**Background**

A builder of made-to-order conveyors and handling equipment needs a vertical lift axis for palletising and transfer cells. The lift carries a gripper or deck, built by the plant, between two conveyor levels. It works unattended inside a fence, in a dry hall. About twelve are needed a year. It is a mid-priced product.

**Goals**

- Lift 300 kg, attachment included, at 0.8 m/s.
- Travel 2,600 mm between end stops. The two levels are 2,150 mm apart, and a move between them takes at most 4 s.
- Hold the load's centre at least 850 mm in front of anything of the lift that stands on the floor. The load stays free at the front and on both sides.
- Offer a mounting face of at least 550 x 230 mm above the attachment, no more than 400 mm over the floor at the lower level.
- Sag by no more than 3 mm at the load's centre under rated load.
- Keep its height reference from cycle to cycle without drift.
- Stop and hold the load when power fails or the emergency stop is pressed.
- Let fitters change the parts that suspend the carriage on site, without a hoist.

**Constraints**

- Plot 1.3 m wide and 1.9 m deep; clear height 4.7 m, overruns included.
- Complete mass under 2 t, for the plant's crane. The lift is anchored to a concrete floor.
- Supply: 400 V three-phase, 3 kW drive power and 24 V for controls, from a cabinet outside the lift.
- The maker is a steel fabricator with a small machine shop. It has no gear-cutting machine, and no moulds or dies pay at this volume.

---

**A load that hangs far out in front**

The load must be free on three sides, so two columns astride it are out. I take one column with a cantilever carriage. The tool centre lies 1,110 mm in front of the rail seats, and the floor plate reaches 157 mm forward, which leaves 953 mm.

The payload then pulls with 300 x 9.81 x 1.10 = 3.2 kNm about the belt. Two guide rows 660 mm apart turn this into 4.9 kN a row, or 2.5 kN a block. Size 55 rails are more than that load needs. I accept their mass for stiffness, because any play at the blocks grows toward the tip.

Plain arms of 120 x 60 x 4 tube would bend by only about 1 mm under half the payload each. But they would bring 1.5 kNm into the 20 mm back plate over their own height: 1.5 / 0.12 = 12.5 kN. With a top tube and a diagonal at 35 degrees, the same moment enters 640 mm apart, at 2.3 kN. The tubes' centres lie 10 mm from the block rows, so those forces run almost straight into the guides.

Short legs carry the tool plate below the arms. Bolted straight under them, its face would be 487 mm over the floor at the lower level. With the legs it is at 343 mm.

**Three kilowatts, and no drift**

I estimate the carriage at 220 kg. Raising it with 300 kg and no balance takes 520 x 9.81 x 0.8 = 4.1 kW, more than the supply allows. A counterweight of about 364 kg balances the carriage and half the payload. The static difference is then 156 x 9.81 = 1.5 kN loaded and 1.4 kN the other way empty, so the motor works about equally hard in both directions.

For suspension I weigh a flat belt against a toothed one. When the brakes stop the loaded carriage on its way down, at about 3 m/s2, the strands carry 520 x 12.8 = 6.7 kN and 364 x 6.8 = 2.5 kN. Grip is worst when they stop the empty carriage on its way up, at about 4 m/s2: 364 x 13.8 = 5.0 kN against 220 x 5.8 = 1.3 kN. A flat belt then needs a friction coefficient of ln(3.9) / 3.14 = 0.43 just to hold, and every bit of creep falsifies the encoder on the motor. I choose an AT20 toothed belt, 100 mm wide, of 88 kN. Two rollers stand 2.3 mm off its back. The pulley's gaps are 4.65 mm deep, so the belt can't climb out.

Thirty teeth give 600 mm a turn. A 17.5:1 gearbox on a motor run at 1,400 rpm turns the shaft at 80 rpm, which is 0.8 m/s. The 3 kW motor gives 19.7 Nm, so the belt gets 19.7 x 17.5 x 0.95 / 0.0955 = 3.4 kN. Starting upward at 1 m/s2 takes 1.5 kN of imbalance and 0.9 kN for the masses; with rotor and friction I estimate 2.9 kN.

Two spring-applied brakes of 14 Nm close when the power fails. Together they give 490 Nm at the shaft, against 1.53 kN x 0.0955 m = 146 Nm from the hanging load. The locking bush in the pulley is good for 2,800 Nm. Two self-aligning flange bearings, 542 mm apart at their balls, carry the 60 mm shaft. The strands pull with 8.7 kN at rest: 8.7 x 542 / 4 = 1,180 Nm, or 56 MPa. The 40 mm gearbox seat, 39.4 mm at its grinding relief, sees 41 MPa in shear at full brake torque, before notch effects.

An in-line gearmotor, even with a gearbox only 140 mm long, would reach 366 + 140 + 421 = 927 mm to the left. With the floor plate's 425 mm on the right, that breaks the 1.3 m plot. A right-angle unit with its motor hanging down reaches 554 mm. Its torque arm bears on two preloaded polyurethane springs.

**A straight column from a welding shop**

The mast is a welded box of S355, 600 x 320 mm, with 10 mm sides and an 8 mm front. Its back is open between five ties, because the counterweight goes in from there. Flat aluminium covers close it.

Eight millimetres of wall is too little thread for the M14 rail screws. A 65 x 12 bright bar under each rail, ground to 11.5, brings the thread to 19.5 mm and gives the grinder something to cut. The column is stress-relieved and straightened, then both seats and the bars that the rails are pushed against are ground in one set-up, before base and top plate close the ends.

At twelve a year, plates are laser-cut (the thick ballast is flame-cut) and tubes sawn, and only faces that locate something are machined after welding. On the carriage these are the block pads, milled 4 mm deep, and the tool flanges. The left blocks lie against milled steps; the right ones have 1.5 mm of play and are tightened after a run along the rails. Without a gear hob, the C45 pulley is turned and its gaps are milled.

**Stopping at both ends**

Overtravel sensors trip at 220 and 2,430 mm of lift. I estimate stops of 205 mm loaded downward and 170 mm empty upward. That leaves 15 mm at the bottom and nothing at the top, where the carriage just touches its buffers. Above 2,483 mm it also lifts a hanging fork, whose own sensor opens the mains contactor.

Two lower buffers take 200 J each over 40 mm. The loaded carriage brings 0.5 x 520 x 0.8² + 520 x 9.81 x 0.04 = 370 J.

The upper buffers' centres lie only 9 mm behind the top plate's front edge, so a pressed buffer, at least 50 mm wide, would bulge 16 mm or more past it. Two welded ledges carry the plate 30 mm farther forward there.

All nine sensors sit on the mast, so no cable crosses the moving joint. Their leads run inside; motor, brake and encoder cables run in a duct on the left wall, apart from them. A terminal box on that wall has the sockets for power and signals and a stop button, which acts through the safety relay in the plant's cabinet.

**Changing the belt without a hoist**

The empty carriage is driven up to 2,223 mm, where the counterweight settles on a 24 mm bar through the side walls. The drive lifts the carriage a little over 40 mm more, a wire sling is shackled to it, and the drive lets it down until the belt is slack. This takes 220 x 9.81 = 2.2 kN. With payload it would take 5.1 kN, beyond the motor's rating, so the load must come off first. The shackle is rated at 630 kg. Each belt end lies in a toothed clamp with eight gaps, which I estimate at 11 kN in service, against 6.7 kN in a stop.

The sling hangs over the head shaft, so it can't hold the carriage while that shaft is out. For this, and for work on the attachment, the carriage stands on two props of 40 x 40 x 4 tube, made for 520 x 9.81 = 5.1 kN. The back plate's lower edge lies in their slots, on 160 mm2 each, at 16 MPa. The slots are 15 mm deep at one end of a prop and 65 mm at the other. Pegs on the base plate hold the feet.

For the head, the bar goes into the upper side holes, 1,600 mm above the lower ones. The counterweight settles on it with the carriage at 2,223 - 1,600 = 623 mm. The drive lifts the empty carriage to 700 mm, the props go in from the sides with their shallow slots up, and it is let down onto them, to 663 mm, until the belt is slack. With an attachment of more than 3,370 / 9.81 - 220 = 124 kg this would be beyond the motor's rating. For work on the attachment the props therefore go in first, with their deep slots up, while the counterweight still pulls, and the carriage stands at 613 mm. The bar then goes into the same upper holes, where it stops the counterweight after 10 mm if the brakes let go. With the props the wrong way up, the belt stays taut in the first case, and the bar doesn't go in in the second.

The props are parked in a rack behind the mast and come out before the covers. After the bar has been out, the controller makes the first run down at creep speed, so that a forgotten prop only stops it.

**Order of assembly**

Sensors, rails and blocks go on the painted mast first, then the roller frame and the right bearing. Pulley, hub and sheave go in as one unit, and the shaft is fed through them. Left bearing, rollers and gearmotor follow, then sling, counterweight, carriage and belt. The fork, electrics, covers and props come last.

**Check against the brief**

- Payload 300 kg at 0.8 m/s: met for the drive, 2.9 of 3.4 kN. The fatigue strength of the head shaft, with its notches, and of the carriage's welds must be worked out before release.
- Travel: met, 2,600 mm. Time between levels: met, 2.15 / 0.8 + 0.8 / 1 = 3.5 s.
- Load centre: met, 953 mm. Three free sides: met.
- Mounting face: met, 620 x 260 mm, at 343 mm.
- Sag: to be tested; I estimate 2 mm.
- Height reference: the belt can't creep on its pulley; repeat accuracy is to be tested.
- Stop and hold: holding is met, 490 against 146 Nm; stopping distances are to be tested.
- Changing the suspension without a hoist: met for the belt, with the payload off and at most 124 kg of attachment on (a heavier one must come off first, and a way to do that without a hoist is still missing); missed for pulley, shaft and bearings. The props hold the carriage for that work, but the 61 kg gearmotor must come off the shaft first. How it comes down by hand has to be worked out, and the model has nothing for it yet.
- Plot: met, 1,114 x 1,698 mm. Height: met, 4,104 mm at rest and about 4,270 mm with the fork lifted and the upper buffers pressed home.
- Mass: met by estimate, 1.3 to 1.5 t.
- Anchoring: the foot has four holes for M24 anchors; their hold in the plant's floor is to be checked.
- Supply: met, 3 kW at 400 V and 2.8 A at 24 V.
- No gear cutting, moulds or dies: met. Cost: not costed.

Some weak spots remain. There is one belt and no safety catch, so nobody may stand under the carriage unless it hangs on the sling or stands on the props. For work on the attachment it must stand on the props, with the bar under the counterweight, which outweighs the carriage once the attachment is off. If a single brake failed, the carriage would arrive at about 1.1 m/s after an overtravel trip and bring some 520 J to buffers rated for 400 J. From the upper level, at the same 1,530 / (520 + 364 + about 300 for the rotor) = 1.3 m/s2, it would arrive at √(2 x 1.3 x 2.4) = 2.5 m/s. The motor therefore has two independent brakes, each with its own contactor. Each holds the load alone, with 14 x 17.5 = 245 against 146 Nm, and together they stop it no harder than one of 28 Nm. The controller tries each alone at the day's first start. How far the carriage runs on one of them has to be tested. Loaded downward it slows at only (2,565 - 1,530) / 1,184 = 0.9 m/s2 and needs at least 0.36 m, against 220 mm after a trip; empty upward it needs 0.25 m, against 170 mm. So it runs into the buffers, by my estimate at just under 0.8 m/s. The lower pair is sized for that; the upper pair's rating must still be checked. If both fail, it arrives as fast as with none, with at least 0.5 x 520 x 2.5² = 1,600 J. This and a broken belt stay open: the mast needs a safety catch, or the buyer must say whether the fence is enough. With the upper buffers pressed home, the upper blocks' end caps run about 15 mm off the rails, though their steel bodies stay on. The supplier must confirm that the caps run back on unharmed; otherwise the rails have to be some 15 mm longer. The belt's tooth form must be checked against the supplier's sheet before the pulley is cut.

design.py (build123d, millimetres) builds the pieces and their assembly, and ends with product, the parts list, where each made piece names the folder of its shop programs. Its other words: bodies: what moves as one, the first standing still; joins: how the copies of a body hold; joints: a tree, each at 0 in the pose drawn; flexible: thin and springy; stops: copies that meet at the end of a range; couples: gears, screws, belts and cables; followers: pushed along until they touch; cables: drawn only; order: each copy with the way it comes from, and how far; show: about six seconds of the product at work; stands: false if it is held, hung or bolted down; mounted: what a wall, door or bench holds; slack: loose by nature, but captive; in_place: wound, tied or threaded where it sits; carries: the load of its use; yearly: how many are made in a year; spec: the ratings, loads, sizes and flows of such a product; drives: what moves each axis; tools: tool points with their payload; unit: two parts of one bought reducer or screw. Part 1 of 4:

FILE: design.py
"""Single-column toothed-belt lift axis: 2,600 mm between buffers, 300 kg, counterweighted. y = 0 is the plane of the rail seats.

It works inside the plant's fence. Screws, studs and nuts without a lock of their own go in with medium threadlocker.
"""

import math

from build123d import *


EDGE, FINGER = 0.3, 14.5  # the break on the cut edges of what is too large for the tumbler, and on its wider holes

# ---- Foot
FOOT_Y = 143
FLOOR_W, FLOOR_D, FLOOR_T, FLOOR_R = 850, 600, 10, 50
BASE_W, BASE_D, BASE_T, BASE_R = 820, 560, 25, 40
BASE_Z = FLOOR_T + BASE_T
LEVEL_X, ANCHOR_HOLE = 376, 26
LEVEL_AT = [(s * LEVEL_X, y) for s in (-1, 1) for y in (-90, 92, 330)]
ANCHOR_AT = [(s * LEVEL_X, y) for s in (-1, 1) for y in (-30, 385)]
GROUT_W, GROUT_D, GROUT_X, GROUT_Y = 160, 240, 160, 160  # openings for the grout, inside the mast
DOUBLER_H, DOUBLER_T = 135, 10
EARTH_AT, EARTH_T, EARTH_LUG_L = (163, 60), 1, 26
GUSSET_FOOT, GUSSET_TOP, GUSSET_H, GUSSET_T = 85, 48, 130, 12
GUSSET_Y = (12, 268)

# ---- Mast
MAST_W, MAST_FRONT, MAST_REAR, HEAD_Z = 600, -20, 300, 3950
SIDE_T, FRONT_T = 10, 8
MAST_H, MAST_D, MAST_Y = HEAD_Z - BASE_Z, MAST_REAR - MAST_FRONT, (MAST_FRONT + MAST_REAR) / 2
OUTER_X = MAST_W / 2
INNER_X = OUTER_X - SIDE_T
STRIP_W, STRIP_IN, STRIP_STOCK, SEAT_STOCK = 65, 30, 12, 0.5  # both seats are ground in one set-up along the welded column
STRIP_T = STRIP_STOCK - SEAT_STOCK
DATUM_W, DATUM_H = 8, 6  # the bar, outboard, that the rail is pushed against while it is screwed down
WALL_Y = STRIP_T
WALL_BACK = WALL_Y + FRONT_T
WINDOW_W, WINDOW_Z = 356, 3708
DRIVER_HOLE = 26  # at lift 0 a driver reaches the end screw of the carriage's anchor from inside the mast
LOCK_HOLE, LOCK_AT = 26, [(150, 500), (150, 2100)]  # for the belt change, and for work with the carriage on its props
BRACKET_L, BRACKET_H, BRACKET_T, BRACKET_Y, BRACKET_Z = 260, 100, 8, 200, 1700
FLAG_L, FLAG_H, FLAG_T, FLAG_Z = 35, 50, 15, 3230
HATCH_W, HATCH_H, HATCH_T, HATCH_Z, HATCH_LAP = 264, 356, 2, 408, 30
HATCH_AT = [(x, 82 * k) for x in (-118, 118) for k in range(-2, 3)]
TIE_H, TIE_T, TIE_Z = 80, 12, (220, 1030, 1830, 2630, 3630)
TIE_Y = MAST_REAR - TIE_T
KICK_H, KICK_T = TIE_Z[0] - TIE_H / 2 - BASE_Z, 4
TIE_SCREW_X = (-240, -60, 60, 240)
COVER_W, COVER_T, COVER_R = 596, 3, 5
LOWER_COVER, LOWER_ROWS = (180, 1829), (TIE_Z[0] + 20, TIE_Z[1] + 20, TIE_Z[2] - 20)
UPPER_COVER, UPPER_ROWS = (1831, 3940), (TIE_Z[2] + 20, TIE_Z[3] + 20, TIE_Z[4] + 20)
TIE_AT = [(x, z) for x in TIE_SCREW_X for z in (-20, 20)]
PEG_AT, PEG_TIES = [(-150, -20), (150, -20)], (TIE_Z[2], TIE_Z[4])  # each cover hangs on two dowels while it is unscrewed
HANDLE_X, HANDLE_Z, HANDLE_L, HANDLE_H, HANDLE_D = 200, (1250, 2900), 120, 40, 12
GUIDE_LEG, GUIDE_T, GUIDE_L = 40, 5, 3450  # they still hold the counterweight when it runs on in a buffer stop
TAB_W, TAB_REACH, TAB_T = 48, 25, 15
TAB_X, TAB_Z = 140, (700, 1300, 1850, 2400, 2900, 3300)  # cable eyes inside the front wall

# ---- Top plate
TOP_W, TOP_FRONT, TOP_REAR, TOP_T, TOP_R = 670, -115, 335, 15, (50, 10)
TOP_Z = HEAD_Z + TOP_T
SIGHT_W, SIGHT_D, SIGHT_Y = 124, 70, (60, 220)
GREASE_HOLE, GREASE_AT = 15, [(-110, 93), (110, 93), (52, 150)]
EYE_AT = [(265, -35), (-265, 255)]
RIB_L, RIB_D, RIB_H = 490, 30, 25
NOSE, NOSE_H, NOSE_BORE = 32, 35, 20
STRAP_W, STRAP_L, STRAP_T = 60, 75, 12
LEDGE_W, LEDGE_D = 80, 30  # they widen the plate in front, where the upper buffers press

# ---- Guides: profile rail and long flanged ball block, size 55 to ISO 12090-1
RAIL_X, RAIL_W, RAIL_H, RAIL_Z, RAIL_L, RAIL_PITCH, RAIL_END = 230, 53, 38, 60, 3660, 120, 30
RAIL_HOLES = [RAIL_END + RAIL_PITCH * k for k in range((RAIL_L - 2 * RAIL_END) // RAIL_PITCH + 1)]
RAIL_BORE, RAIL_SINK, CAP_T, CAP_BEAD = 23, 20, 5, 0.1
BLOCK_H, BLOCK_W, BLOCK_BODY, BLOCK_FLANGE, BLOCK_GAP, BLOCK_L, BLOCK_STEEL = 70, 140, 100, 22, 13, 213, 173
BLOCK_HOLES = [(x, z) for x in (-58, 58) for z in (-47.5, 47.5)]
BLOCK_ROWS = 660

# ---- Head shaft, pulley and belt
SHAFT_Y, SHAFT_Z, SHAFT_D, SHAFT_RIGHT = 90, 3818, 60, 372
SEAT_D, RELIEF_D, RELIEF_W, SHOULDER_X, SHAFT_LEFT = 40, 39.4, 2, -366, -541
KEY_W, KEY_H, KEY_L, KEY_DEPTH, KEY_X = 12, 8, 125, 5, -452  # DIN 6885 A
END_THREAD, END_DRILL = 24, 30  # M12 for the end washers
BELT_W, BELT_T, BELT_PITCH, CORD_LINE = 100, 3, 20, 1.4  # AT20
TOOTH_H, TOOTH_TIP, TOOTH_R, FLANK = 5, 10, 1.75, 25  # the AT20 tooth
TEETH, PULLEY_W = 30, 104
PITCH_R = TEETH * BELT_PITCH / math.tau
PULLEY_R = PITCH_R - CORD_LINE
ROOT_W, ROOT_DEPTH, ROOT_FILLET, TIP_FILLET = 10.8, 4.65, 1.5, 2.5  # the AT20 pulley's gap; the belt's teeth stand on its floor
ROOT_R = PULLEY_R - ROOT_DEPTH
LAND_R = ROOT_R + TOOTH_H
BELT_R = LAND_R + BELT_T
RIM_D, RIM_BORE, RIM_T, RIM_LEAD, RIM_PCD = 195, 100, 3, 1.5, 130  # the pulley's flanges
RIM_AT = [(RIM_PCD / 2 * math.cos(math.radians(a)), RIM_PCD / 2 * math.sin(math.radians(a))) for a in range(0, 360, 90)]
BUSH_D, BUSH_L, BUSH_GRIP = 90, 50, 0.06  # keyless locking bush 60 x 90, drawn as its cones spread it
HUB_D, HUB_BODY, HUB_GRIP, HUB_PLAY = 70, 76, 0.06, 0.1  # pressed into the pulley, and carries the sheave
SEAT_GRIP = 0.02  # N7 seats for the outer rings
SHEAVE_D, SHEAVE_W, SHEAVE_X, SHEAVE_BORE = 200, 70, 104, 92
GROOVE_AT, GROOVE_R, GROOVE_PITCH_R = 14, 6, 97
IDLER_D, IDLER_W, IDLER_AT = 100, 16, 10  # two bearings 61914, whose seals don't rub, so that the sling keeps the sheave still
BORE_CLIP_D, BORE_CLIP_T, SHAFT_CLIP_D, SHAFT_CLIP_T, CLIP_PLAY = 102.8, 2.5, 67, 2.5, 0.15  # snap ring SB 100 and DIN 471
IDLER_X = [SHEAVE_X + IDLER_AT + k * IDLER_W for k in (0, 1)]
CLIP_X = IDLER_X[1] + IDLER_W

# ---- Bearing plates, about the shaft's axis
PLATE_W, PLATE_UP, PLATE_DOWN, PLATE_T, PLATE_HOLE = 220, 117, 246, 20, 80
PLATE_AT = [(y, z) for y in (-86, 86) for z in (-138, 88)]
TRACK_HOLE = 14  # round an M10 screw: 2 mm each way for belt tracking
DRAW_Y, DRAW_DEPTH = (-71, 71), 18
UNIT_BOLTS, UNIT_H, UNIT_W, UNIT_FLANGE, UNIT_BODY, UNIT_RING, UNIT_L = 202, 238, 138, 19, 44, 80, 69  # two-bolt flange unit 212
UNIT_AT = [(0, s * UNIT_BOLTS / 2) for s in (-1, 1)]
UNIT_SCREW = UNIT_L - 10
HUB_FROM, HUB_END = BUSH_L / 2 + 1, OUTER_X - UNIT_L  # it stops on the right bearing's ring, which lines the pulley up
LUG_L, LUG_H, LUG_T, LUG_R = 70, 66, 10, 25
LUG_Y = (-20, 141)
TORQUE_X, TORQUE_Z = 360, 3607
ARM_T, ARM_D, ARM_FOOT, ARM_HOLE, ARM_PCD = 12, 130, 60, 68, 102
ARM_AT = [(ARM_PCD / 2 * math.cos(math.radians(a)), ARM_PCD / 2 * math.sin(math.radians(a))) for a in range(0, 360, 60)]
SPRING_D, SPRING_BORE, SPRING_L, SPRING_SQUEEZE = 32, 13.5, 25, 2.5  # ISO 10069-1, drawn at its free length
SLEEVE_D, SLEEVE_WALL, SLEEVE_L, THRUST_T = 30, 8, 76, 6  # buffers, sleeve, washer and nut go slack between the lugs
SLEEVE_Y = LUG_Y[0] + LUG_T + SPRING_L - SPRING_SQUEEZE + SLEEVE_L / 2
THRUST_Y = 2 * SLEEVE_Y - LUG_Y[0] - LUG_T

# ---- Gearmotor
GEAR_X, GEAR_W, GEAR_R, GEAR_TOP, GEAR_REAR, GEAR_DOWN = -465, 140, 82, 74, 140, 125
MOTOR_OFFSET, MOTOR_DROP, MOTOR_AF, MOTOR_CORNER, MOTOR_L, COWL_L, NECK_D = 13, 236, 175, 35, 174, 247, 152
BRAKE_L, COIL_L = 50, 18  # of each of the two brakes
MOTOR_Y, MOTOR_Z = SHAFT_Y + MOTOR_OFFSET, SHAFT_Z - MOTOR_DROP
STAGE_X, HELICAL_RATIO, BEVEL_RATIO = 34, 3.5, 5
HOLLOW_END = SHAFT_LEFT - 3
SEAL_RECESS = 3  # round the hollow shaft, which alone meets the head shaft's shoulder

# ---- Belt keeper, about the shaft's axis
ROLLER_Y, ROLLER_Z, ROLLER_D, ROLLER_L, ROLLER_BORE = 127, 45, 70, 156, 40  # 2.3 mm off the belt: room for tracking, but not to jump a tooth
CHEEK_X, CHEEK_T, CHEEK_LEG, CHEEK_LOW, CHEEK_TOP = 80, 10, 40, 18, 107
KEEPER_L, KEEPER_W = 210, 40
KEEPER_H = HEAD_Z - SHAFT_Z - CHEEK_TOP
KEEPER_Y = (SHAFT_Y - ROLLER_Y, 178)
STUD_X, STUD_DEPTH, KEEPER_SCREW_X = 85, 13, 22
AXLE_D, AXLE_BODY, RACE_D, RACE_W, RACE_SPLIT = 20, 25, 47, 14, 28.6  # bearings 6204
RACE_X = ROLLER_L / 2 - RACE_W

# ---- Hanger, sling and locking bar. The hanger is the final limit: above the overtravel sensor the carriage lifts it off a sensor of its own
ROD_Y, ROD_D, ROD_L, ROD_THREAD = TOP_FRONT - NOSE / 2, 16, 550, 105
FORK_X, FORK_T, FORK_Z, FORK_H, FORK_FRONT, FORK_STEP, FORK_HEEL, FORK_PLAY = 87, 15, 3578, 60, -305, 12, 10, 0.8
FORK_WEB, FORK_LEAD = 30, 5
CUSHION_D, CUSHION_H, CUSHION_STUD = 20, 15, 18
HANGER_RISE = SHAFT_Z + CHEEK_LOW - (FORK_Z + FORK_H + FORK_STEP)
ROPE_D, ROPE_R, ROPE_DROP, ROPE_EYE = 8, 95.6, 1072, 18
ROPE_X = SHEAVE_X + GROOVE_AT
ROPE_PLUMB, ROPE_IN, ROPE_OUT = 30, 1.75, 1.5  # below the groove the stiff free leg leans toward the belt and off the wall, in degrees
SLING_Z, THIMBLE_W, THIMBLE_BORE, THIMBLE_LEG = TIE_Z[-1], 12, 21, 36
THIMBLE_TAPER, THIMBLE_LEAN = 15, 4.5  # each leg against its middle line, and that line toward the rope's tail, in degrees
SLING_LUG_H, SLING_LUG_TOE, SLING_LUG_T = 60, 40, 15
SLING_LUG_X = ROPE_X - THIMBLE_W / 2 - SLING_LUG_T
BAR_D, BAR_L, BAR_Y, BAR_TABS = 24, 910, 60, (1400, 1850)
BAR_TIP, BAR_TAPER, COTTER_D, COTTER_HOLE, COTTER_AT = 8, 30, 4, 4.5, 40  # the cotter goes in outside the right wall
COLLAR_D, COLLAR_T, BAR_GRIP = 48, 8, 150
BAR_SLEEVE_D, BAR_SLEEVE_WALL, BAR_SLEEVE_L = 32, 3.5, 100  # aims the bar within 7 mm of the far hole

# ---- Carriage
BACK_W, BACK_H, BACK_T, BACK_Z, PAD_DEPTH = 630, 860, 20, 650, 4
BACK_REAR = PAD_DEPTH - BLOCK_H
BACK_FRONT = BACK_REAR - BACK_T
PAD_X, PAD_Z = RAIL_X - BLOCK_W / 2, 205  # inner edges of the milled block pads
PAD_R, PAD_PLAY = 8, 1.5  # the left blocks lie against their steps; the right ones find their place on the rail
CUSHION_Y = BACK_FRONT + BACK_T / 2
VENT_AT = [(x, z) for x in (-RAIL_X, RAIL_X) for z in (-150, 0, 150)]  # under the uprights; they also hold the loose plate for milling
OPENING_W, OPENING_H, MIDDLE_BAR = 270, 255, 160
BLOCK_AT = [(x, z) for x in (-RAIL_X, RAIL_X) for z in (-BLOCK_ROWS / 2, BLOCK_ROWS / 2)]
BLOCK_SCREWS = [(x + u, z + v) for x, z in BLOCK_AT for u, v in BLOCK_HOLES]
REFERENCE_X, REFERENCE_Z, REFERENCE_L = 132, 1040, 120
TUBE_W, TUBE_H, TUBE_T, VENT = 60, 120, 4, 6
TUBE_EDGE = 0.2  # the round on a deburred end
ARM_Z, TOP_TUBE_Z, TIP_Y, KNEE_Y, SLOPE = 330, 970, -1245, -308, 35
ARM_TOP, ARM_UNDER = ARM_Z + TUBE_H / 2, ARM_Z - TUBE_H / 2
ARM_L = BACK_FRONT - TIP_Y - TUBE_H
UPRIGHT_L = TOP_TUBE_Z - ARM_Z - TUBE_H
TOP_TUBE_L = BACK_FRONT - KNEE_Y - TUBE_H / 2 * math.tan(math.radians(SLOPE / 2))
DIAGONAL_L = (TOP_TUBE_Z - ARM_TOP) / math.sin(math.radians(SLOPE))
TOOL_Y, TOOL_Z, TOOL_W, TOOL_D, TOOL_T, TOOL_HOLE = -1110, 93, 620, 260, 18, 80
FLANGE_W, FLANGE_D, FLANGE_T = 170, 290, 14.5
FLANGE_Z = TOOL_Z + TOOL_T + FLANGE_T
FLANGE_AT = [(x, y) for x in (-57, 57) for y in (-100, 100)]
SPARE_HOLE, SPARE_AT = 14, [(x, y) for x in (-62, 62) for y in (-127, 127)]
TOOL_AT = [(s * RAIL_X + x, y) for s in (-1, 1) for x, y in FLANGE_AT]
LEG_Y, LEG_CAP_T = TIP_Y + TUBE_H / 2, 5
LEG_L = ARM_TOP - LEG_CAP_T - FLANGE_Z
DOWEL_D, DOWEL_L, DOWEL_DEPTH, DOWEL_Y = 10, 24, 11, LEG_Y - TOOL_Y  # blind holes below, so that no dowel can drop
DOWEL_SLOT, DOWEL_SLOT_W = 14, DOWEL_D + 0.04  # the second dowel only clocks the tool plate
LEG_GAP = 30
REAR_LEG_L = ARM_UNDER - FLANGE_Z
SPAN = 2 * RAIL_X - TUBE_W
FRONT_BAR_H, FRONT_BAR_W, FRONT_BAR_T, FRONT_BAR_Y = 100, 30, 3, -1210
ROUND_D, ROUND_T, ROUND_Y = 101.6, 4, -963
CROSS_W, CROSS_H, CROSS_Y = 50, 100, -210
POST, POST_T, POST_CAP, POST_CAP_T, UPPER_POST_L = 40, 4, 52, 10, 252
POST_Y = BACK_FRONT - POST / 2
BUFFER_D, LOWER_BUFFER_TIP, LOWER_BUFFER_H, UPPER_BUFFER_H, BUFFER_STUD = 50, 38, 58, 58, 28
LOWER_POST_Z = BASE_Z + LOWER_BUFFER_H + POST_CAP_T
LOWER_POST_L = ARM_UNDER - LOWER_POST_Z
UPPER_POST_Z = TOP_TUBE_Z + TUBE_H / 2
BUFFER_Z = UPPER_POST_Z + UPPER_POST_L + POST_CAP_T
STROKE = HEAD_Z - BUFFER_Z - UPPER_BUFFER_H
WEB_RIB_FRONT, WEB_RIB_REAR, WEB_RIB_T, WEB_RIB_NOTCH = -114, -15, 15, (40, 80)
WEB_RIB_Z, WEB_RIB_H = BACK_Z - MIDDLE_BAR / 2 - OPENING_H, OPENING_H - 0.5
WEB_RIB_RELIEF = (15, 30)  # the left rib's top corner passes the reference flag while the upper buffers are pressed home
SHORT_RIB_REAR = -68  # the right rib keeps out of the sling's way
CHAIN_L, CHAIN_H, CHAIN_T, CHAIN_Z = 205, 125, 8, 590

# ---- Belt ends, about the anchor pin
PIN_Z, PIN_D, PIN_BOSS, PIN_PLAY, PIN_PILOT = 630, 30, 60, 0.1, 6
ANCHOR_W, ANCHOR_T, ANCHOR_R, CLAMP_FROM, CLAMP_TEETH, CLAMP_T = 144, 25, 45, 78, 8, 15
CLAMP_L = CLAMP_TEETH * BELT_PITCH
CHANNEL_W, CHANNEL_DEPTH = BELT_W + 2, BELT_T - 0.2  # for the belt's back; the eight teeth carry the load, 11 kN in service
BELT_TAIL = 2 * BELT_PITCH  # beyond each clamp, to set the belt's length by
CLAMP_MID = CLAMP_FROM + CLAMP_L / 2
CLAMP_AT = [(x, z) for x in (-62, 62) for z in (-2 * BELT_PITCH, 0, 2 * BELT_PITCH)]
GAP_AT = [(0, BELT_PITCH * (k + 0.5) - CLAMP_L / 2) for k in range(CLAMP_TEETH)]
GAP_W, GAP_DEPTH, GAP_R, ENTRY = 10, 5.5, 2, 1.5  # the AT20 tooth gap, by the width of its floor
WASHER_D, WASHER_T, RECESS_D, RECESS_DEPTH = 50, 10, 54, 11
PIN_BOSS_L = SHAFT_Y - BELT_R - ANCHOR_T - BACK_REAR
WASHER_AT = PIN_BOSS_L + ANCHOR_T - RECESS_DEPTH
PIN_L = WASHER_AT - 0.5  # the anchor is lined up under load, and the end screw then clamps it on the boss

# ---- Counterweight
WEIGHT_Y, WEIGHT_W, WEIGHT_D, SLAB_T, SLABS, END_T = SHAFT_Y + PITCH_R, 470, 180, 40, 12, 25
WEIGHT_BUFFER_D, WEIGHT_BUFFER_H = 125, 100
WEIGHT_Z = BASE_Z + WEIGHT_BUFFER_H + STROKE
WEIGHT_TOP = WEIGHT_Z + 2 * END_T + SLABS * SLAB_T
TIE_ROD_X, TIE_ROD_L, TIE_ROD_HOLE = 140, 600, 21
HANG_W, HANG_T, HANG_Z = 120, 20, 65
SHOE_X, SHOE_L, SHOE_W, SHOE_H, SHOE_PLAY, SHOE_END_PLAY = 180, 95, 36, 30, 1, 2
SHOE_SCREW_X = (193, 218)
SHOE_AT = [(s * x, 0) for s in (-1, 1) for x in SHOE_SCREW_X]
SHOE_SLOT = GUIDE_T + 2 * SHOE_PLAY
SHOE_ROOT = INNER_X - GUIDE_LEG - SHOE_END_PLAY - SHOE_X

# ---- Belt change, at creep speed: the counterweight is set on the bar in the lower side holes, and the drive lifts the carriage on
# until the sling can be shackled to it. Let down into the sling, it leaves 40 mm of slack in the belt; the drive takes the load back likewise.
SERVICE_LIFT, SERVICE_SLACK = WEIGHT_Z - LOCK_AT[0][1] - BAR_D / 2, 40
SHACKLE_D, SHACKLE_EYE, SHACKLE_PIN, SHACKLE_JAW, SHACKLE_L = 10, 24, 12, 17, 42  # its length from the pin's axis into the bow
SHACKLE_SINK = 18  # the pin's countersunk head, which the sling passes
SHACKLE_X, SHACKLE_Y, EAR_D = (OPENING_W - WEB_RIB_T) / 2, -45, 36  # in an ear of the right rib
SHACKLE_Z = SHAFT_Z - ROPE_DROP - 10 - SHACKLE_L - SERVICE_LIFT - SERVICE_SLACK

# ---- Props, from the base plate to the back plate's lower edge, used with the bar in the upper side holes. With the shallow slot up they leave
# 40 mm of slack in the belt; with the deep one up, the counterweight hangs 10 mm above the bar.
PROP_LIFT = WEIGHT_Z - LOCK_AT[1][1] - BAR_D / 2 + SERVICE_SLACK
PROP_X, PROP_SLOT_W, PROP_SLOT = 128, BACK_T + 1, 15
PROP_DEEP_SLOT = PROP_SLOT + SERVICE_SLACK + 10
PROP_L = BACK_Z - BACK_H / 2 + PROP_LIFT - BASE_Z + PROP_SLOT
PROP_PEG_D, PROP_PEG_H = 24, 12  # leaves room for its weld inside the prop's foot
RACK_W, RACK_D, RACK_T, RACK_Z, RACK_HOLE = 130, 60, 8, 100, POST + 3
RACK_AT = [(x, 31) for x in (-32, 32)]

# ---- Electrics
SENSOR_X, SENSOR_L, SENSOR_GAP = 189, 50, 2  # each gap is set by the sensor's thread and nut
LANDINGS, OVERTRAVEL = (250, 2400), 30  # from 0.8 m/s, relay and both brakes need 205 mm loaded downward and 170 mm empty upward
BLOCK_EDGES = [BACK_Z + lift + s * (BLOCK_ROWS + BLOCK_STEEL) / 2 for lift, s in zip(LANDINGS, (-1, 1))]
TRIP_X, TRIP_Z, TRIP_L = 165, 530, 280  # the flag that covers the lower overtravel sensor until the buffers are pressed home
SENSOR_AT = [(TRIP_X, TRIP_Z + LANDINGS[0] - OVERTRAVEL), *[(SENSOR_X, z) for z in (*BLOCK_EDGES, BLOCK_EDGES[1] + OVERTRAVEL)]]
SENSOR_Y = SENSOR_GAP - BLOCK_GAP
BAR_SENSOR_Z = 1330
BAR_X = -OUTER_X - TAB_REACH
BAR_SENSOR_X = BAR_X + BAR_D / 2 + SENSOR_GAP
ANGLE_L, ANGLE_H, ANGLE_T, ANGLE_W, ANGLE_HOLE = 60, 40, 6, 40, 24  # in a buffer stop the counterweight's anchor passes in front of it
BELT_SENSOR_Y, BELT_SENSOR_Z = (WALL_Y, SHAFT_Y + BELT_R + ANCHOR_T + 5), TIE_Z[-1] + ANGLE_HOLE  # one looks at each strand
FINAL_X, FINAL_Y, FINAL_Z = FORK_X + FORK_T / 2, WALL_Y + 0.5, FORK_Z + 15  # behind the hanger's right arm
REFERENCE_Y, REFERENCE_SENSOR_L, REFERENCE_THREAD = WALL_Y - FLAG_L, 70, 55
BOX_W, BOX_H, BOX_D, BOX_T, BOX_Y, BOX_Z = 200, 300, 80, 4, 175, 950
BOX_AT = [(y, z) for y in (-70, 70) for z in (-60, 60)]
LID_AT = [(y, z) for y in (-90, 90) for z in (-140, 140)]
GASKET_T, LID_T, STOP_AT = 1, 4, (0, -75)
LID_OUT = BOX_D + GASKET_T + LID_T
INLET_D, INLET_AT, SEAL_T, LID_EARTH_AT = 32, (60, 105), 1, (70, -110)
LANES = [(7 * math.cos(math.radians(a)), 7 * math.sin(math.radians(a))) for a in range(0, 360, 40)]  # nine sensor leads in one bundle
TERMINAL_L, TERMINAL_H, TERMINAL_D, TERMINAL_SCREW = 160, 56, 46, 87
GLAND_AT, GLAND_OUT = (-17, -45, -73), 22
SOCKET_AT, SOCKET_OUT, EARTH_GLAND = (-55, -10), 36, 50
DUCT_W, DUCT_D, DUCT_T, DUCT_Y, DUCT_Z, DUCT_L = 60, 40, 2, 230, 2140, 1880
DUCT_AT, DUCT_ACCESS = [(0, 560 * (k - 1.5)) for k in range(4)], 20
DUCT_LANES = [(-16, 10), (0, 8), (16, 8)]  # place and diameter of the motor, brake and encoder cables
DUCT_SCREWS = [(DUCT_Y + y, DUCT_Z + z) for y, z in DUCT_AT]

# ---- Standard parts: across flats, head height, nut height, key
HEX = {5: (8, 3.5, 4.7, 4), 6: (10, 4, 5.2, 5), 8: (13, 5.3, 6.8, 6), 10: (16, 6.4, 8.4, 8), 12: (18, 7.5, 10.8, 10), 14: (21, 8.8, 12.8, 12),
       16: (24, 10, 14.8, 14), 20: (30, 12.5, 18, 17), 24: (36, 15, 21.5, 19)}
CLEAR = {5: 5.5, 6: 6.6, 8: 9, 10: 11, 12: 13.5, 14: 15.5, 16: 17.5, 20: 21, 24: 26}

UP = (Align.CENTER, Align.CENTER, Align.MIN)
DOWN = (Align.CENTER, Align.CENTER, Align.MAX)
FROM_FOOT = (Align.CENTER, Align.MIN)
FROM_EDGE = (Align.MIN, Align.CENTER)
CUT = Mode.SUBTRACT
X, Y, Z, NX, NY, NZ = (1, 0, 0), (0, 1, 0), (0, 0, 1), (-1, 0, 0), (0, -1, 0), (0, 0, -1)
SIDES = (-1, 1)


# ======== Features that many pieces share


def holes(d, places):
    """Round holes in the open sketch."""
    with Locations(*places):
        Circle(d / 2, mode=CUT)


def barrel(d, start, end, mode=Mode.ADD, on=Plane.XY, at=((0, 0),)):
    """Cylinders in the open part, square to a plane."""
    with Locations(*[on.location * Pos(u, v, start) for u, v in at]):
        Cylinder(d / 2, end - start, align=UP, mode=mode)


def blind_hole(d, core, depth, drilled, mouths):
    """Tapped or reamed blind holes in the open part; each mouth's Z points out of the metal."""
    point = core / 2 / math.tan(math.radians(59))
    with Locations(*mouths):
        Cylinder(d / 2, depth, align=DOWN, mode=CUT)
        Cylinder(core / 2, drilled, align=DOWN, mode=CUT)
        with Locations((0, 0, -drilled)):
            Cone(0, core / 2, point, align=DOWN, mode=CUT)


def rims(part, d, *levels):
    """The round edges of one diameter at these heights."""
    return [e for e in part.edges().filter_by(GeomType.CIRCLE)
            if abs(2 * e.radius - d) < 0.01 and any(abs(e.arc_center.Z - z) < 0.01 for z in levels)]


def cut_edges(part):
    """The outline of a plate, its windows and the holes that a finger enters, on both faces."""
    wires = [wire for face in part.faces().filter_by(Axis.Z) for wire in face.wires()]
    return [edge for wire in wires if wire.length > math.pi * FINGER for edge in wire.edges()]


def ring(outer, bore, width):
    with BuildPart() as p:
        with BuildSketch():
            Circle(outer / 2)
            Circle(bore / 2, mode=CUT)
        extrude(amount=width)
    return p.part


def hollow_section(w, h, wall, length, start=0, end=0):
    """EN 10219 tube along Z, its ends cut at these angles about X and deburred, with a weld vent in its -X wall."""
    with BuildPart() as p:
        with BuildSketch(Plane.XY.offset(-h)):
            RectangleRounded(w, h, 2 * wall)
            RectangleRounded(w - 2 * wall, h - 2 * wall, wall, mode=CUT)
        extrude(amount=length + 2 * h)
        split(bisect_by=Plane.XY.rotated((start, 0, 0)), keep=Keep.TOP)
        split(bisect_by=Plane(Location((0, 0, length), (end, 0, 0))), keep=Keep.BOTTOM)
        fillet([edge for face in p.faces() if face.inner_wires() for edge in face.outer_wire().edges()], TUBE_EDGE)
        barrel(VENT, -w / 2, 0, CUT, Plane.YZ, [(0, length / 2)])
    return p.part


def aim(origin, z_dir, x_dir=None):
    """A place with the piece's Z, and X if it matters, along these directions."""
    return Location(Plane(origin, x_dir or (Y if abs(z_dir[0]) == 1 else X), z_dir))


def across(x, y, z):
    """An upright plate that faces the front: its X along x, its Y up, its thickness toward -y."""
    return aim((x, y, z), NY, X)


def along(x, y, z):
    """An upright plate that faces right: its X along y, its Y up, its thickness toward +x."""
    return aim((x, y, z), X, Y)


# ======== Mast


def grout_openings():
    with Locations(*[(s * GROUT_X, GROUT_Y) for s in SIDES]):
        RectangleRounded(GROUT_W, GROUT_D, 30, mode=CUT)


def make_floor_plate():
    with BuildPart() as p:
        with BuildSketch():
            with Locations((0, FOOT_Y)):
                RectangleRounded(FLOOR_W, FLOOR_D, FLOOR_R)
            holes(ANCHOR_HOLE, ANCHOR_AT)
            grout_openings()
        extrude(amount=FLOOR_T)
        chamfer(cut_edges(p), EDGE)
    return p.part


def make_base_plate():
    with BuildPart() as p:
        with BuildSketch():
            with Locations((0, FOOT_Y)):
                RectangleRounded(BASE_W, BASE_D, BASE_R)
            holes(ANCHOR_HOLE, ANCHOR_AT)
            holes(24, LEVEL_AT)
            grout_openings()
            holes(12, [(0, WEIGHT_Y)])  # for the counterweight's buffer
        extrude(amount=BASE_T)
        chamfer(cut_edges(p), EDGE)
    return p.part


SIDE_TAPS = [(SHAFT_Y + y, SHAFT_Z + z - BASE_Z) for y, z in PLATE_AT]
LEFT_TAPS = [(BOX_Y + y, BOX_Z + z - BASE_Z) for y, z in BOX_AT] + [(y, z - BASE_Z) for y, z in DUCT_SCREWS]
BAR_SENSOR_TAP = [(BAR_Y, BAR_SENSOR_Z - BASE_Z)]


def make_right_wall():
    with BuildPart() as p:
        with BuildSketch():
            with Locations((MAST_Y, 0)):
                Rectangle(MAST_D, MAST_H, align=FROM_FOOT)
            with Locations((SHAFT_Y, SHAFT_Z - BASE_Z - UNIT_H / 2 - 6)):  # room for the flange bearing
                RectangleRounded(UNIT_W + 4, 2 * UNIT_H, 40, align=FROM_FOOT, mode=CUT)
            holes(LOCK_HOLE, [(y, z - BASE_Z) for y, z in LOCK_AT])
            holes(10, SIDE_TAPS)
        extrude(amount=SIDE_T)
        chamfer(cut_edges(p), EDGE)
    return p.part


def make_left_wall():
    blank = make_right_wall()
    with BuildPart() as p:
        add(blank)
        barrel(8, 0, SIDE_T, CUT, at=LEFT_TAPS)  # terminal box and duct
        barrel(12, 0, SIDE_T, CUT, at=BAR_SENSOR_TAP)
        barrel(INLET_D, 0, SIDE_T, CUT, at=[(BOX_Y - INLET_AT[0], BOX_Z + INLET_AT[1] - BASE_Z)])
    return p.part


RAIL_TAPS = [(s * RAIL_X, RAIL_Z + z - BASE_Z) for s in SIDES for z in RAIL_HOLES]
HATCH_TAPS = [(x, HATCH_Z + z - BASE_Z) for x, z in HATCH_AT]
SENSOR_TAPS = [(x, z - BASE_Z) for x, z in SENSOR_AT] + [(FINAL_X, FINAL_Z - BASE_Z), (0, BELT_SENSOR_Z - BASE_Z)]
REFERENCE_TAP = [(-REFERENCE_X, FLAG_Z - BASE_Z)]


def make_front_wall():
    with BuildPart() as p:
        with BuildSketch():
            Rectangle(2 * INNER_X, MAST_H, align=FROM_FOOT)
            with Locations((0, WINDOW_Z - BASE_Z)):
                RectangleRounded(WINDOW_W, WINDOW_W, 6, align=FROM_FOOT, mode=CUT)
            with Locations((0, HATCH_Z - BASE_Z)):
                RectangleRounded(HATCH_W - 2 * HATCH_LAP, HATCH_H - 2 * HATCH_LAP, 20, mode=CUT)
            holes(14, RAIL_TAPS)
            holes(8, HATCH_TAPS + REFERENCE_TAP)
            holes(12, SENSOR_TAPS)
            holes(DRIVER_HOLE, [(0, PIN_Z - BASE_Z)])
        extrude(amount=FRONT_T)
        chamfer(cut_edges(p), EDGE)
    return p.part


STRIP_TAPS = [(x - RAIL_L / 2, 0) for x in RAIL_HOLES]


def make_rail_strip():
    """Along X from the rail's middle. The rail lies on y = 0, and the datum bar on the land at +Y."""
    with BuildPart() as p:
        with BuildSketch():
            with Locations((0, -STRIP_IN)):
                Rectangle(RAIL_L, STRIP_W, align=FROM_FOOT)
            holes(14, STRIP_TAPS)
        extrude(amount=STRIP_STOCK)
        with BuildSketch(Plane.XY.offset(STRIP_T)):
            with Locations((0, RAIL_W / 2 - STRIP_W)):
                Rectangle(RAIL_L, STRIP_W, align=FROM_FOOT)
        extrude(amount=SEAT_STOCK, mode=CUT)
    return p.part


def make_datum_bar():
    """Stitch-welded along its outer side; its flank at y = 0 is ground with the seat."""
    with BuildPart() as p:
        with BuildSketch():
            Rectangle(RAIL_L, DATUM_W - SEAT_STOCK, align=FROM_FOOT)
        extrude(amount=DATUM_H)
    return p.part


DRAW_AT = [(s * (OUTER_X + PLATE_T / 2), SHAFT_Y + y) for s in SIDES for y in DRAW_Y]
STUD_AT = [(s * STUD_X, KEEPER_Y[1]) for s in SIDES]
KEEPER_TAPS = [(s * KEEPER_SCREW_X, KEEPER_Y[0]) for s in SIDES]


def make_top_plate():
    with BuildPart() as p:
        with BuildSketch() as outline:
            with Locations((0, TOP_FRONT)):
                Rectangle(TOP_W, TOP_REAR - TOP_FRONT, align=FROM_FOOT)
            fillet(outline.vertices().group_by(Axis.Y)[0], TOP_R[0])
            fillet(outline.vertices().group_by(Axis.Y)[-1], TOP_R[1])
            with Locations(*[(0, y) for y in SIGHT_Y]):
                RectangleRounded(SIGHT_W, SIGHT_D, 4, mode=CUT)
            holes(GREASE_HOLE, GREASE_AT)
            holes(CLEAR[24], EYE_AT)
            holes(CLEAR[12], STUD_AT)
            holes(CLEAR[10], DRAW_AT + [(0, KEEPER_Y[0])])
            holes(10, KEEPER_TAPS)
        extrude(amount=TOP_T)
        chamfer(cut_edges(p), EDGE)
    return p.part


def make_top_rib():
    with BuildPart() as p:
        Box(RIB_L, RIB_D, RIB_H, align=UP)
        chamfer(p.faces().filter_by(Axis.X).edges(), EDGE)
    return p.part


def make_hanger_nose():
    with BuildPart() as p:
        Box(NOSE, NOSE, NOSE_H, align=UP)
        Hole(NOSE_BORE / 2)
    return p.part


def make_top_ledge():
    with BuildPart() as p:
        Box(LEDGE_W, LEDGE_D, TOP_T, align=UP)
    return p.part


STRAP_Y = TOP_FRONT + RIB_D + STRAP_L / 2
STRAP_AT = [(0, KEEPER_Y[0] - STRAP_Y)]


def make_top_strap():
    with BuildPart() as p:
        with BuildSketch():
            Rectangle(STRAP_W, STRAP_L)
            holes(CLEAR[10], STRAP_AT)
        extrude(amount=STRAP_T)
    return p.part


def make_doubler():
    with BuildPart() as p:
        with BuildSketch():
            with Locations((MAST_Y, 0)):
                Rectangle(MAST_D, DOUBLER_H, align=FROM_FOOT)
            holes(8, [EARTH_AT])
        extrude(amount=DOUBLER_T)
        chamfer(cut_edges(p), EDGE)
    return p.part


def make_gusset():
    with BuildPart() as p:
        with BuildSketch():
            Polygon((10, 0), (GUSSET_FOOT, 0), (GUSSET_TOP, GUSSET_H), (0, GUSSET_H), (0, 10), align=None)
        extrude(amount=GUSSET_T)
    return p.part


def make_rear_tie():
    with BuildPart() as p:
        with BuildSketch():
            Rectangle(2 * INNER_X, TIE_H)
            holes(8, TIE_AT)
            holes(DOWEL_D, PEG_AT)
        extrude(amount=TIE_T)
    return p.part


def make_kick_plate():
    """Keeps feet from under the counterweight."""
    with BuildPart() as p:
        with BuildSketch():
            Rectangle(2 * INNER_X, KICK_H, align=FROM_FOOT)
        extrude(amount=KICK_T)
    return p.part


def make_weight_guide():
    with BuildPart() as p:
        with BuildSketch():
            Rectangle(GUIDE_LEG, GUIDE_T, align=Align.MIN)
            Rectangle(GUIDE_T, GUIDE_LEG, align=Align.MIN)
        extrude(amount=GUIDE_L)
    return p.part


def make_chain_bracket():
    with BuildPart() as p:
        with BuildSketch() as outline:
            Rectangle(BRACKET_L, BRACKET_H, align=FROM_EDGE)
            fillet(outline.vertices().group_by(Axis.X)[-1], 3)
        extrude(amount=BRACKET_T)
    return p.part


def make_reference_flag():
    """Shrouds the reference sensor."""
    with BuildPart() as p:
        with BuildSketch() as outline:
            Rectangle(FLAG_L, FLAG_H, align=FROM_EDGE)
            fillet(outline.vertices().group_by(Axis.X)[0], 2)
        extrude(amount=FLAG_T)
        barrel(CLEAR[8], 0, FLAG_L, CUT, Plane.YZ, [(0, FLAG_T / 2)])
    return p.part


def make_eye_tab():
    with BuildPart() as p:
        with BuildSketch():
            Circle(TAB_W / 2)
            Rectangle(TAB_REACH, TAB_W, align=FROM_EDGE)
            holes(LOCK_HOLE, [(0, 0)])
        extrude(amount=TAB_T)
    return p.part


def make_sling_lug():
    """About the sling's bolt; it spans from the front wall to the top rear tie."""
    front, rear, top = WALL_BACK - SLING_Y, TIE_Y - SLING_Y, SLING_LUG_H / 2
    with BuildPart() as p:
        with BuildSketch():
            Polygon((front, top), (front, top - SLING_LUG_TOE), (-top, -top), (rear, -top), (rear, top), align=None)
            holes(CLEAR[20], [(0, 0)])
        extrude(amount=SLING_LUG_T)
    return p.part


def make_sensor_angle():
    with BuildPart() as p:
        with BuildSketch():
            Rectangle(ANGLE_L, ANGLE_T, align=Align.MIN)
            Rectangle(ANGLE_T, ANGLE_H, align=Align.MIN)
        extrude(amount=ANGLE_W / 2, both=True)
        barrel(12, 0, ANGLE_T, CUT, Plane.YZ, [(ANGLE_HOLE, 0)])
    return p.part


def make_hatch():
    with BuildPart() as p:
        with BuildSketch():
            RectangleRounded(HATCH_W, HATCH_H, 8)
            holes(CLEAR[8], HATCH_AT)
        extrude(amount=HATCH_T)
        chamfer(cut_edges(p), EDGE)
    return p.part


def rear_cover(span, rows, k):
    """A flat panel that lies on the ties and on the side walls' edges, with holes for its screws, dowels and handles."""
    with BuildPart() as p:
        with BuildSketch():
            RectangleRounded(COVER_W, span[1] - span[0], COVER_R, align=FROM_FOOT)
            holes(CLEAR[8], [(x, z - span[0]) for z in rows for x in TIE_SCREW_X])
            holes(CLEAR[DOWEL_D], [(x, PEG_TIES[k] + z - span[0]) for x, z in PEG_AT])
            holes(CLEAR[6], [(s * HANDLE_X, HANDLE_Z[k] + t * HANDLE_L / 2 - span[0]) for s in SIDES for t in SIDES])
        extrude(amount=COVER_T)
        chamfer(cut_edges(p), EDGE)
    return p.part


def make_lower_cover():
    return rear_cover(LOWER_COVER, LOWER_ROWS, 0)


def make_upper_cover():
    return rear_cover(UPPER_COVER, UPPER_ROWS, 1)


def make_cable_duct():
    """A tube along Y, its outer wall on z = 0; its screws go in through that wall, and the cables are drawn in afterwards."""
    with BuildPart() as p:
        with BuildSketch(Plane.XZ):
            with Locations((0, DUCT_D / 2)):
                RectangleRounded(DUCT_W, DUCT_D, 2 * DUCT_T)
                RectangleRounded(DUCT_W - 2 * DUCT_T, DUCT_D - 2 * DUCT_T, DUCT_T, mode=CUT)
        extrude(amount=DUCT_L / 2, both=True)
        chamfer(p.faces().filter_by(Axis.Y).edges(), EDGE)
        barrel(CLEAR[8], 0, DUCT_D, CUT, at=DUCT_AT)
        barrel(DUCT_ACCESS, 0, DUCT_T, CUT, at=DUCT_AT)
        chamfer(rims(p, DUCT_ACCESS, 0), EDGE)
    return p.part


def make_locking_bar():
    with BuildPart() as p:
        Cone(BAR_TIP / 2, BAR_D / 2, BAR_TAPER, align=UP)
        barrel(BAR_D, BAR_TAPER, BAR_L)
        chamfer(rims(p, BAR_D, BAR_L), 2)
        barrel(COTTER_HOLE, -BAR_D, BAR_D, CUT, Plane.XZ, [(0, COTTER_AT)])
    return p.part


def make_bar_sleeve():
    """Welded on with the bar through both walls."""
    return ring(BAR_SLEEVE_D, BAR_SLEEVE_D - 2 * BAR_SLEEVE_WALL, BAR_SLEEVE_L)


def make_bar_collar():
    return ring(COLLAR_D, BAR_D + 0.4, COLLAR_T)


def make_prop():
    """In use it stands over a peg, either way up, and the back plate's lower edge lies in its upper slot."""
    tube = hollow_section(POST, POST, POST_T, PROP_L)
    with BuildPart() as p:
        add(tube)
        with Locations((0, 0, PROP_L)):
            Box(2 * POST, PROP_SLOT_W, PROP_SLOT, align=DOWN, mode=CUT)
        Box(2 * POST, PROP_SLOT_W, PROP_DEEP_SLOT, align=UP, mode=CUT)
    return p.part


def make_prop_peg():
    with BuildPart() as p:
        barrel(PROP_PEG_D, 0, PROP_PEG_H)
        chamfer(rims(p, PROP_PEG_D, PROP_PEG_H), 2)
    return p.part


def make_prop_rack():
    """The parked props stand through it on the base plate."""
    with BuildPart() as p:
        with BuildSketch():
            Rectangle(RACK_W, RACK_D, align=FROM_FOOT)
            with Locations(*RACK_AT):
                RectangleRounded(RACK_HOLE, RACK_HOLE, 3, mode=CUT)
        extrude(amount=RACK_T)
    return p.part


# ======== Head


def make_bearing_plate():
    with BuildPart() as p:
        with BuildSketch():
            with Locations((0, -PLATE_DOWN)):
                RectangleRounded(PLATE_W, PLATE_UP + PLATE_DOWN, 3, align=FROM_FOOT)
            holes(PLATE_HOLE, [(0, 0)])
            holes(CLEAR[16], UNIT_AT)
            holes(TRACK_HOLE, PLATE_AT)
        extrude(amount=PLATE_T)
        chamfer(cut_edges(p), EDGE)
        blind_hole(10, 8.5, DRAW_DEPTH + 3, DRAW_DEPTH + 8, [aim((y, PLATE_UP, PLATE_T / 2), Y) for y in DRAW_Y])
    return p.part


def make_torque_lug():
    with BuildPart() as p:
        with BuildSketch() as outline:
            Rectangle(LUG_L, LUG_H, align=Align.MIN)
            fillet(outline.vertices().group_by(Axis.X)[-1].sort_by(Axis.Y)[0], LUG_R)
            fillet(outline.vertices().group_by(Axis.X)[-1].sort_by(Axis.Y)[-1], 8)
            holes(12.5, [(TORQUE_X - OUTER_X - PLATE_T, TORQUE_Z - SHAFT_Z + PLATE_DOWN)])
        extrude(amount=LUG_T)
    return p.part


def make_head_shaft():
    """Along Z, with z = 0 under the middle of the belt; the keyway looks toward +Y."""
    with BuildPart() as p:
        barrel(SHAFT_D, SHOULDER_X, SHAFT_RIGHT)
        barrel(SEAT_D, SHAFT_LEFT, SHOULDER_X)
        chamfer(rims(p, SHAFT_D, SHOULDER_X, SHAFT_RIGHT) + rims(p, SEAT_D, SHAFT_LEFT), 1)
        with BuildSketch(Plane.XY.offset(SHOULDER_X)):  # grinding relief
            Circle(SEAT_D)
            Circle(RELIEF_D / 2, mode=CUT)
        extrude(amount=-RELIEF_W, mode=CUT)
        with BuildSketch(Plane.XZ.offset(KEY_DEPTH - SEAT_D / 2)):
            with Locations((0, KEY_X)):
                SlotOverall(KEY_L, KEY_W, rotation=90)
        extrude(amount=-KEY_H, mode=CUT)
        blind_hole(12, 10.2, END_THREAD, END_DRILL, [aim((0, 0, SHAFT_LEFT), NZ)])
    return p.part


RIM_THREAD, RIM_DRILL = 15, 19


def pulley_outline():
    """The AT20 teeth, with a gap about +X."""
    mouth = ROOT_W / 2 + TOOTH_H * math.tan(math.radians(FLANK))
    with BuildSketch() as outline:
        Circle(PULLEY_R)
        with PolarLocations(ROOT_R, TEETH):
            Polygon((0, -ROOT_W / 2), (TOOTH_H, -mouth), (TOOTH_H, mouth), (0, ROOT_W / 2), align=None, mode=CUT)
        fillet(outline.vertices().sort_by_distance((0, 0, 0))[2 * TEETH:], TIP_FILLET)
        fillet(outline.vertices().sort_by_distance((0, 0, 0))[:2 * TEETH], ROOT_FILLET)
    return outline.sketch


def make_pulley():
    """For an AT20 belt; a tooth gap looks toward -X."""
    half, outline = PULLEY_W / 2, pulley_outline()
    with BuildPart() as p:
        with BuildSketch(Plane.XY.offset(-half)):
            add(outline)
            Circle(HUB_D / 2, mode=CUT)
        extrude(amount=PULLEY_W)
        barrel(BUSH_D, -half, BUSH_L / 2, CUT)
        chamfer(rims(p, BUSH_D, -half) + rims(p, HUB_D, half), 1)
        blind_hole(6, 5, RIM_THREAD, RIM_DRILL, [aim((x, y, s * half), (0, 0, s)) for s in SIDES for x, y in RIM_AT])
    return p.part


def make_pulley_flange():
    """Its top face, with the lead-in, looks toward the belt."""
    with BuildPart() as p:
        barrel(RIM_D, 0, RIM_T)
        chamfer(rims(p, RIM_D, RIM_T), RIM_LEAD)
        barrel(RIM_BORE, 0, RIM_T, CUT)
        barrel(CLEAR[6], 0, RIM_T, CUT, at=RIM_AT)
    return p.part


def make_pulley_hub():
    """Along Z, with z = 0 under the middle of the belt."""
    spigot, bore = HUB_D + HUB_GRIP, SHAFT_D + HUB_PLAY
    with BuildPart() as p:
        barrel(spigot, HUB_FROM, PULLEY_W / 2)
        barrel(HUB_BODY, PULLEY_W / 2, IDLER_X[0])
        barrel(HUB_D, IDLER_X[0], HUB_END)
        barrel(bore, HUB_FROM, HUB_END, CUT)
        chamfer(rims(p, spigot, HUB_FROM) + rims(p, HUB_D, HUB_END) + rims(p, bore, HUB_FROM, HUB_END), 1)
        with BuildSketch(Plane.XY.offset(CLIP_X)):
            Circle(HUB_D)
            Circle(SHAFT_CLIP_D / 2, mode=CUT)
        extrude(amount=SHAFT_CLIP_T + CLIP_PLAY, mode=CUT)
    return p.part


def make_rope_sheave():
    with BuildPart() as p:
        barrel(SHEAVE_D, 0, SHEAVE_W)
        barrel(SHEAVE_BORE, 0, SHEAVE_W, CUT)
        barrel(IDLER_D - SEAT_GRIP, 0, IDLER_AT + 2 * IDLER_W, CUT)
        barrel(BORE_CLIP_D, IDLER_AT - BORE_CLIP_T - CLIP_PLAY, IDLER_AT, CUT)
        chamfer(rims(p, SHEAVE_D, 0, SHEAVE_W) + rims(p, IDLER_D - SEAT_GRIP, 0), 1)
        with BuildSketch(Plane.XZ):
            SlotCenterPoint((GROOVE_PITCH_R + GROOVE_R, GROOVE_AT), (GROOVE_PITCH_R, GROOVE_AT), 2 * GROOVE_R)
        revolve(axis=Axis.Z, mode=CUT)
    return p.part


def make_torque_arm():
    foot_y, foot_z = SLEEVE_Y - SHAFT_Y, TORQUE_Z + SLEEVE_D / 2 - SHAFT_Z
    with BuildPart() as p:
        with BuildSketch():
            with BuildLine():
                ThreePointArc((ARM_D / 2, 0), (0, ARM_D / 2), (-ARM_D / 2, 0))
                Polyline((-ARM_D / 2, 0), (foot_y - ARM_FOOT / 2, foot_z), (foot_y + ARM_FOOT / 2, foot_z), (ARM_D / 2, 0))
            make_face()
            holes(ARM_HOLE, [(0, 0)])
            holes(CLEAR[10], ARM_AT)
        extrude(amount=ARM_T)
    return p.part


def make_torque_sleeve():
    return ring(SLEEVE_D, SLEEVE_D - 2 * SLEEVE_WALL, SLEEVE_L)


SINK_D = 27  # countersink for ISO 10642 M12

def make_end_washer():
    with BuildPart() as p:
        barrel(WASHER_D, 0, WASHER_T)
        chamfer(rims(p, WASHER_D, WASHER_T), 1)
        with Locations((0, 0, WASHER_T)):
            CounterSinkHole(CLEAR[12] / 2, SINK_D / 2, counter_sink_angle=90)
    return p.part


def make_keeper_cheek():
    """The pair is welded to its bars with two gauge axles bolted between them."""
    with BuildPart() as p:
        with BuildSketch():
            with Locations((0, CHEEK_LOW)):
                RectangleRounded(2 * ROLLER_Y + CHEEK_LEG, CHEEK_TOP - CHEEK_LOW, 8, align=FROM_FOOT)
            RectangleRounded(2 * ROLLER_Y - CHEEK_LEG, 2 * (CHEEK_TOP - CHEEK_LEG), 30, mode=CUT)
            holes(CLEAR[10], [(s * ROLLER_Y, ROLLER_Z) for s in SIDES])
        extrude(amount=CHEEK_T)
    return p.part


def make_keeper_bar():
    with BuildPart() as p:
        with BuildSketch():
            Rectangle(KEEPER_L, KEEPER_W)
            holes(CLEAR[10], [(s * KEEPER_SCREW_X, 0) for s in SIDES])
            holes(10, [(0, 0)])
        extrude(amount=KEEPER_H)
        blind_hole(12, 10.2, STUD_DEPTH + 3, STUD_DEPTH + 7, [Pos(s * STUD_X, 0, KEEPER_H) for s in SIDES])
    return p.part


def make_keeper_roller():
    half, seat = ROLLER_L / 2, RACE_D - SEAT_GRIP
    with BuildPart() as p:
        barrel(ROLLER_D, -half, half)
        barrel(ROLLER_BORE, -half, half, CUT)
        barrel(seat, RACE_X, half, CUT)
        barrel(seat, -half, -RACE_X, CUT)
        chamfer(rims(p, ROLLER_D, -half, half) + rims(p, seat, -half, half), 1)
    return p.part


AXLE_THREAD, AXLE_DRILL = 19, 24


def make_roller_axle():
    with BuildPart() as p:
        barrel(AXLE_D, -CHEEK_X, CHEEK_X)
        barrel(AXLE_BODY, -RACE_X, RACE_X)
        chamfer(rims(p, AXLE_D, -CHEEK_X, CHEEK_X), 1)
        blind_hole(10, 8.5, AXLE_THREAD, AXLE_DRILL, [aim((0, 0, s * CHEEK_X), (0, 0, s)) for s in SIDES])
    return p.part


def make_hanger_arm():
    """About the rod; over the 117 mm that the carriage lifts it, its rear end slides on the front wall and keeps the hanger square."""
    front, step, rear = FORK_FRONT - ROD_Y, TOP_FRONT - ROD_Y, WALL_Y - FORK_PLAY - ROD_Y
    with BuildPart() as p:
        with BuildSketch():
            Polygon((front, -FORK_HEEL), (front + FORK_HEEL, -FORK_HEEL), (front + 2 * FORK_HEEL, 0), (rear - FORK_LEAD, 0), (rear, FORK_LEAD),
                    (rear, FORK_H + FORK_STEP), (step, FORK_H + FORK_STEP), (step, FORK_H), (front, FORK_H), align=None)
        extrude(amount=FORK_T)
        chamfer(cut_edges(p), EDGE)
        blind_hole(6, 5, CUSHION_STUD + 2, CUSHION_STUD + 6, [aim((CUSHION_Y - ROD_Y, 0, FORK_T / 2), NY)])
    return p.part


def make_hanger_rod():
    """Threaded at its ends, and plain where it slides in the bush."""
    with BuildPart() as p:
        barrel(ROD_D, -ROD_L, 0)
        chamfer(rims(p, ROD_D, -ROD_L, 0), 1)
    return p.part


def make_hanger_web():
    with BuildPart() as p:
        Box(2 * FORK_X, FORK_WEB, FORK_H, align=UP)
        Hole(ROD_D / 2)
    return p.part


# ======== Carriage

REFERENCE_AT = [(s * REFERENCE_X, REFERENCE_Z - BACK_Z) for s in SIDES]
FIXTURE_AT = [(x, -z) for x, z in REFERENCE_AT]  # with the two above, they hold the welded frame on its milling fixture
PAD_EDGES = (PAD_PLAY - PAD_X, PAD_X)


def make_back_plate():
    """Its top face looks toward the mast."""
    with BuildPart() as p:
        with BuildSketch():
            RectangleRounded(BACK_W, BACK_H, 3)
            with Locations(*[(0, s * (MIDDLE_BAR + OPENING_H) / 2) for s in SIDES]):
                Rectangle(OPENING_W, OPENING_H, mode=CUT)
            holes(CLEAR[14], BLOCK_SCREWS)
            holes(16, REFERENCE_AT)
            holes(CLEAR[8], FIXTURE_AT)
            holes(VENT, VENT_AT)
        extrude(amount=BACK_T)
        chamfer(cut_edges(p), EDGE)
        with BuildSketch(Plane.XY.offset(BACK_T)):
            with Locations(*[(x + s * BACK_W / 2, t * (PAD_Z + BACK_H / 2)) for s, x in zip(SIDES, PAD_EDGES) for t in SIDES]):
                RectangleRounded(BACK_W, BACK_H, PAD_R)
        extrude(amount=-PAD_DEPTH, mode=CUT)
        pads = p.faces().filter_by(Axis.Z).group_by(Axis.Z)[1]
        chamfer([e for e in pads.edges() if abs(e.center().X) > BACK_W / 2 - 3 or abs(e.center().Y) > BACK_H / 2 - 3], EDGE)
        barrel(PIN_D, BACK_T - PIN_PILOT - 1, BACK_T, CUT, at=[(0, PIN_Z - BACK_Z)])
    return p.part


def make_arm():
    return hollow_section(TUBE_W, TUBE_H, TUBE_T, ARM_L)


def make_upright():
    return hollow_section(TUBE_W, TUBE_H, TUBE_T, UPRIGHT_L)


def make_top_tube():
    return hollow_section(TUBE_W, TUBE_H, TUBE_T, TOP_TUBE_L, end=SLOPE / 2)


def make_diagonal():
    return hollow_section(TUBE_W, TUBE_H, TUBE_T, DIAGONAL_L, start=-SLOPE / 2, end=90 - SLOPE)


def make_leg():
    return hollow_section(TUBE_W, TUBE_H, TUBE_T, LEG_L)


def make_rear_leg():
    return hollow_section(TUBE_W, TUBE_H, TUBE_T, REAR_LEG_L)


def make_rear_cross_tube():
    return hollow_section(CROSS_H, CROSS_W, TUBE_T, SPAN)


def make_upper_post():
    return hollow_section(POST, POST, POST_T, UPPER_POST_L)


def make_lower_post():
    return hollow_section(POST, POST, POST_T, LOWER_POST_L)


def make_round_cross_tube():
    with BuildPart() as p:
        barrel(ROUND_D, 0, SPAN)
        Hole(ROUND_D / 2 - ROUND_T)
        barrel(VENT, -ROUND_D, 0, CUT, Plane.YZ, [(0, SPAN / 2)])
    return p.part


def make_front_bar():
    return hollow_section(FRONT_BAR_H, FRONT_BAR_W, FRONT_BAR_T, SPAN)


def make_leg_cap():
    with BuildPart() as p:
        with BuildSketch():
            RectangleRounded(TUBE_W, TUBE_H, 2 * TUBE_T)
        extrude(amount=LEG_CAP_T)
    return p.part


def make_tool_flange():
    """Its top face is the ground one, which looks down in the product."""
    with BuildPart() as p:
        with BuildSketch():
            RectangleRounded(FLANGE_W, FLANGE_D, 3)
            holes(CLEAR[16], FLANGE_AT)
            holes(SPARE_HOLE, SPARE_AT)
            holes(DOWEL_D, [(0, DOWEL_Y)])
        extrude(amount=FLANGE_T)
    return p.part


def make_tool_plate():
    """The blank on which the plant's gripper or deck is built."""
    with BuildPart() as p:
        with BuildSketch():
            RectangleRounded(TOOL_W, TOOL_D, 3)
            holes(TOOL_HOLE, [(0, 0)])
            holes(16, TOOL_AT)
        extrude(amount=TOOL_T)
        chamfer(cut_edges(p), EDGE)
        blind_hole(DOWEL_D, DOWEL_D - 0.2, DOWEL_DEPTH, DOWEL_DEPTH + 0.5, [Pos(-RAIL_X, DOWEL_Y, TOOL_T)])
        with BuildSketch(Plane.XY.offset(TOOL_T)):
            with Locations((RAIL_X, DOWEL_Y)):
                SlotOverall(DOWEL_SLOT, DOWEL_SLOT_W)
        extrude(amount=-DOWEL_DEPTH, mode=CUT)
    return p.part


def make_post_cap():
    with BuildPart() as p:
        with BuildSketch():
            RectangleRounded(POST_CAP, POST_CAP, 3)
            holes(10, [(0, 0)])
        extrude(amount=POST_CAP_T)
    return p.part
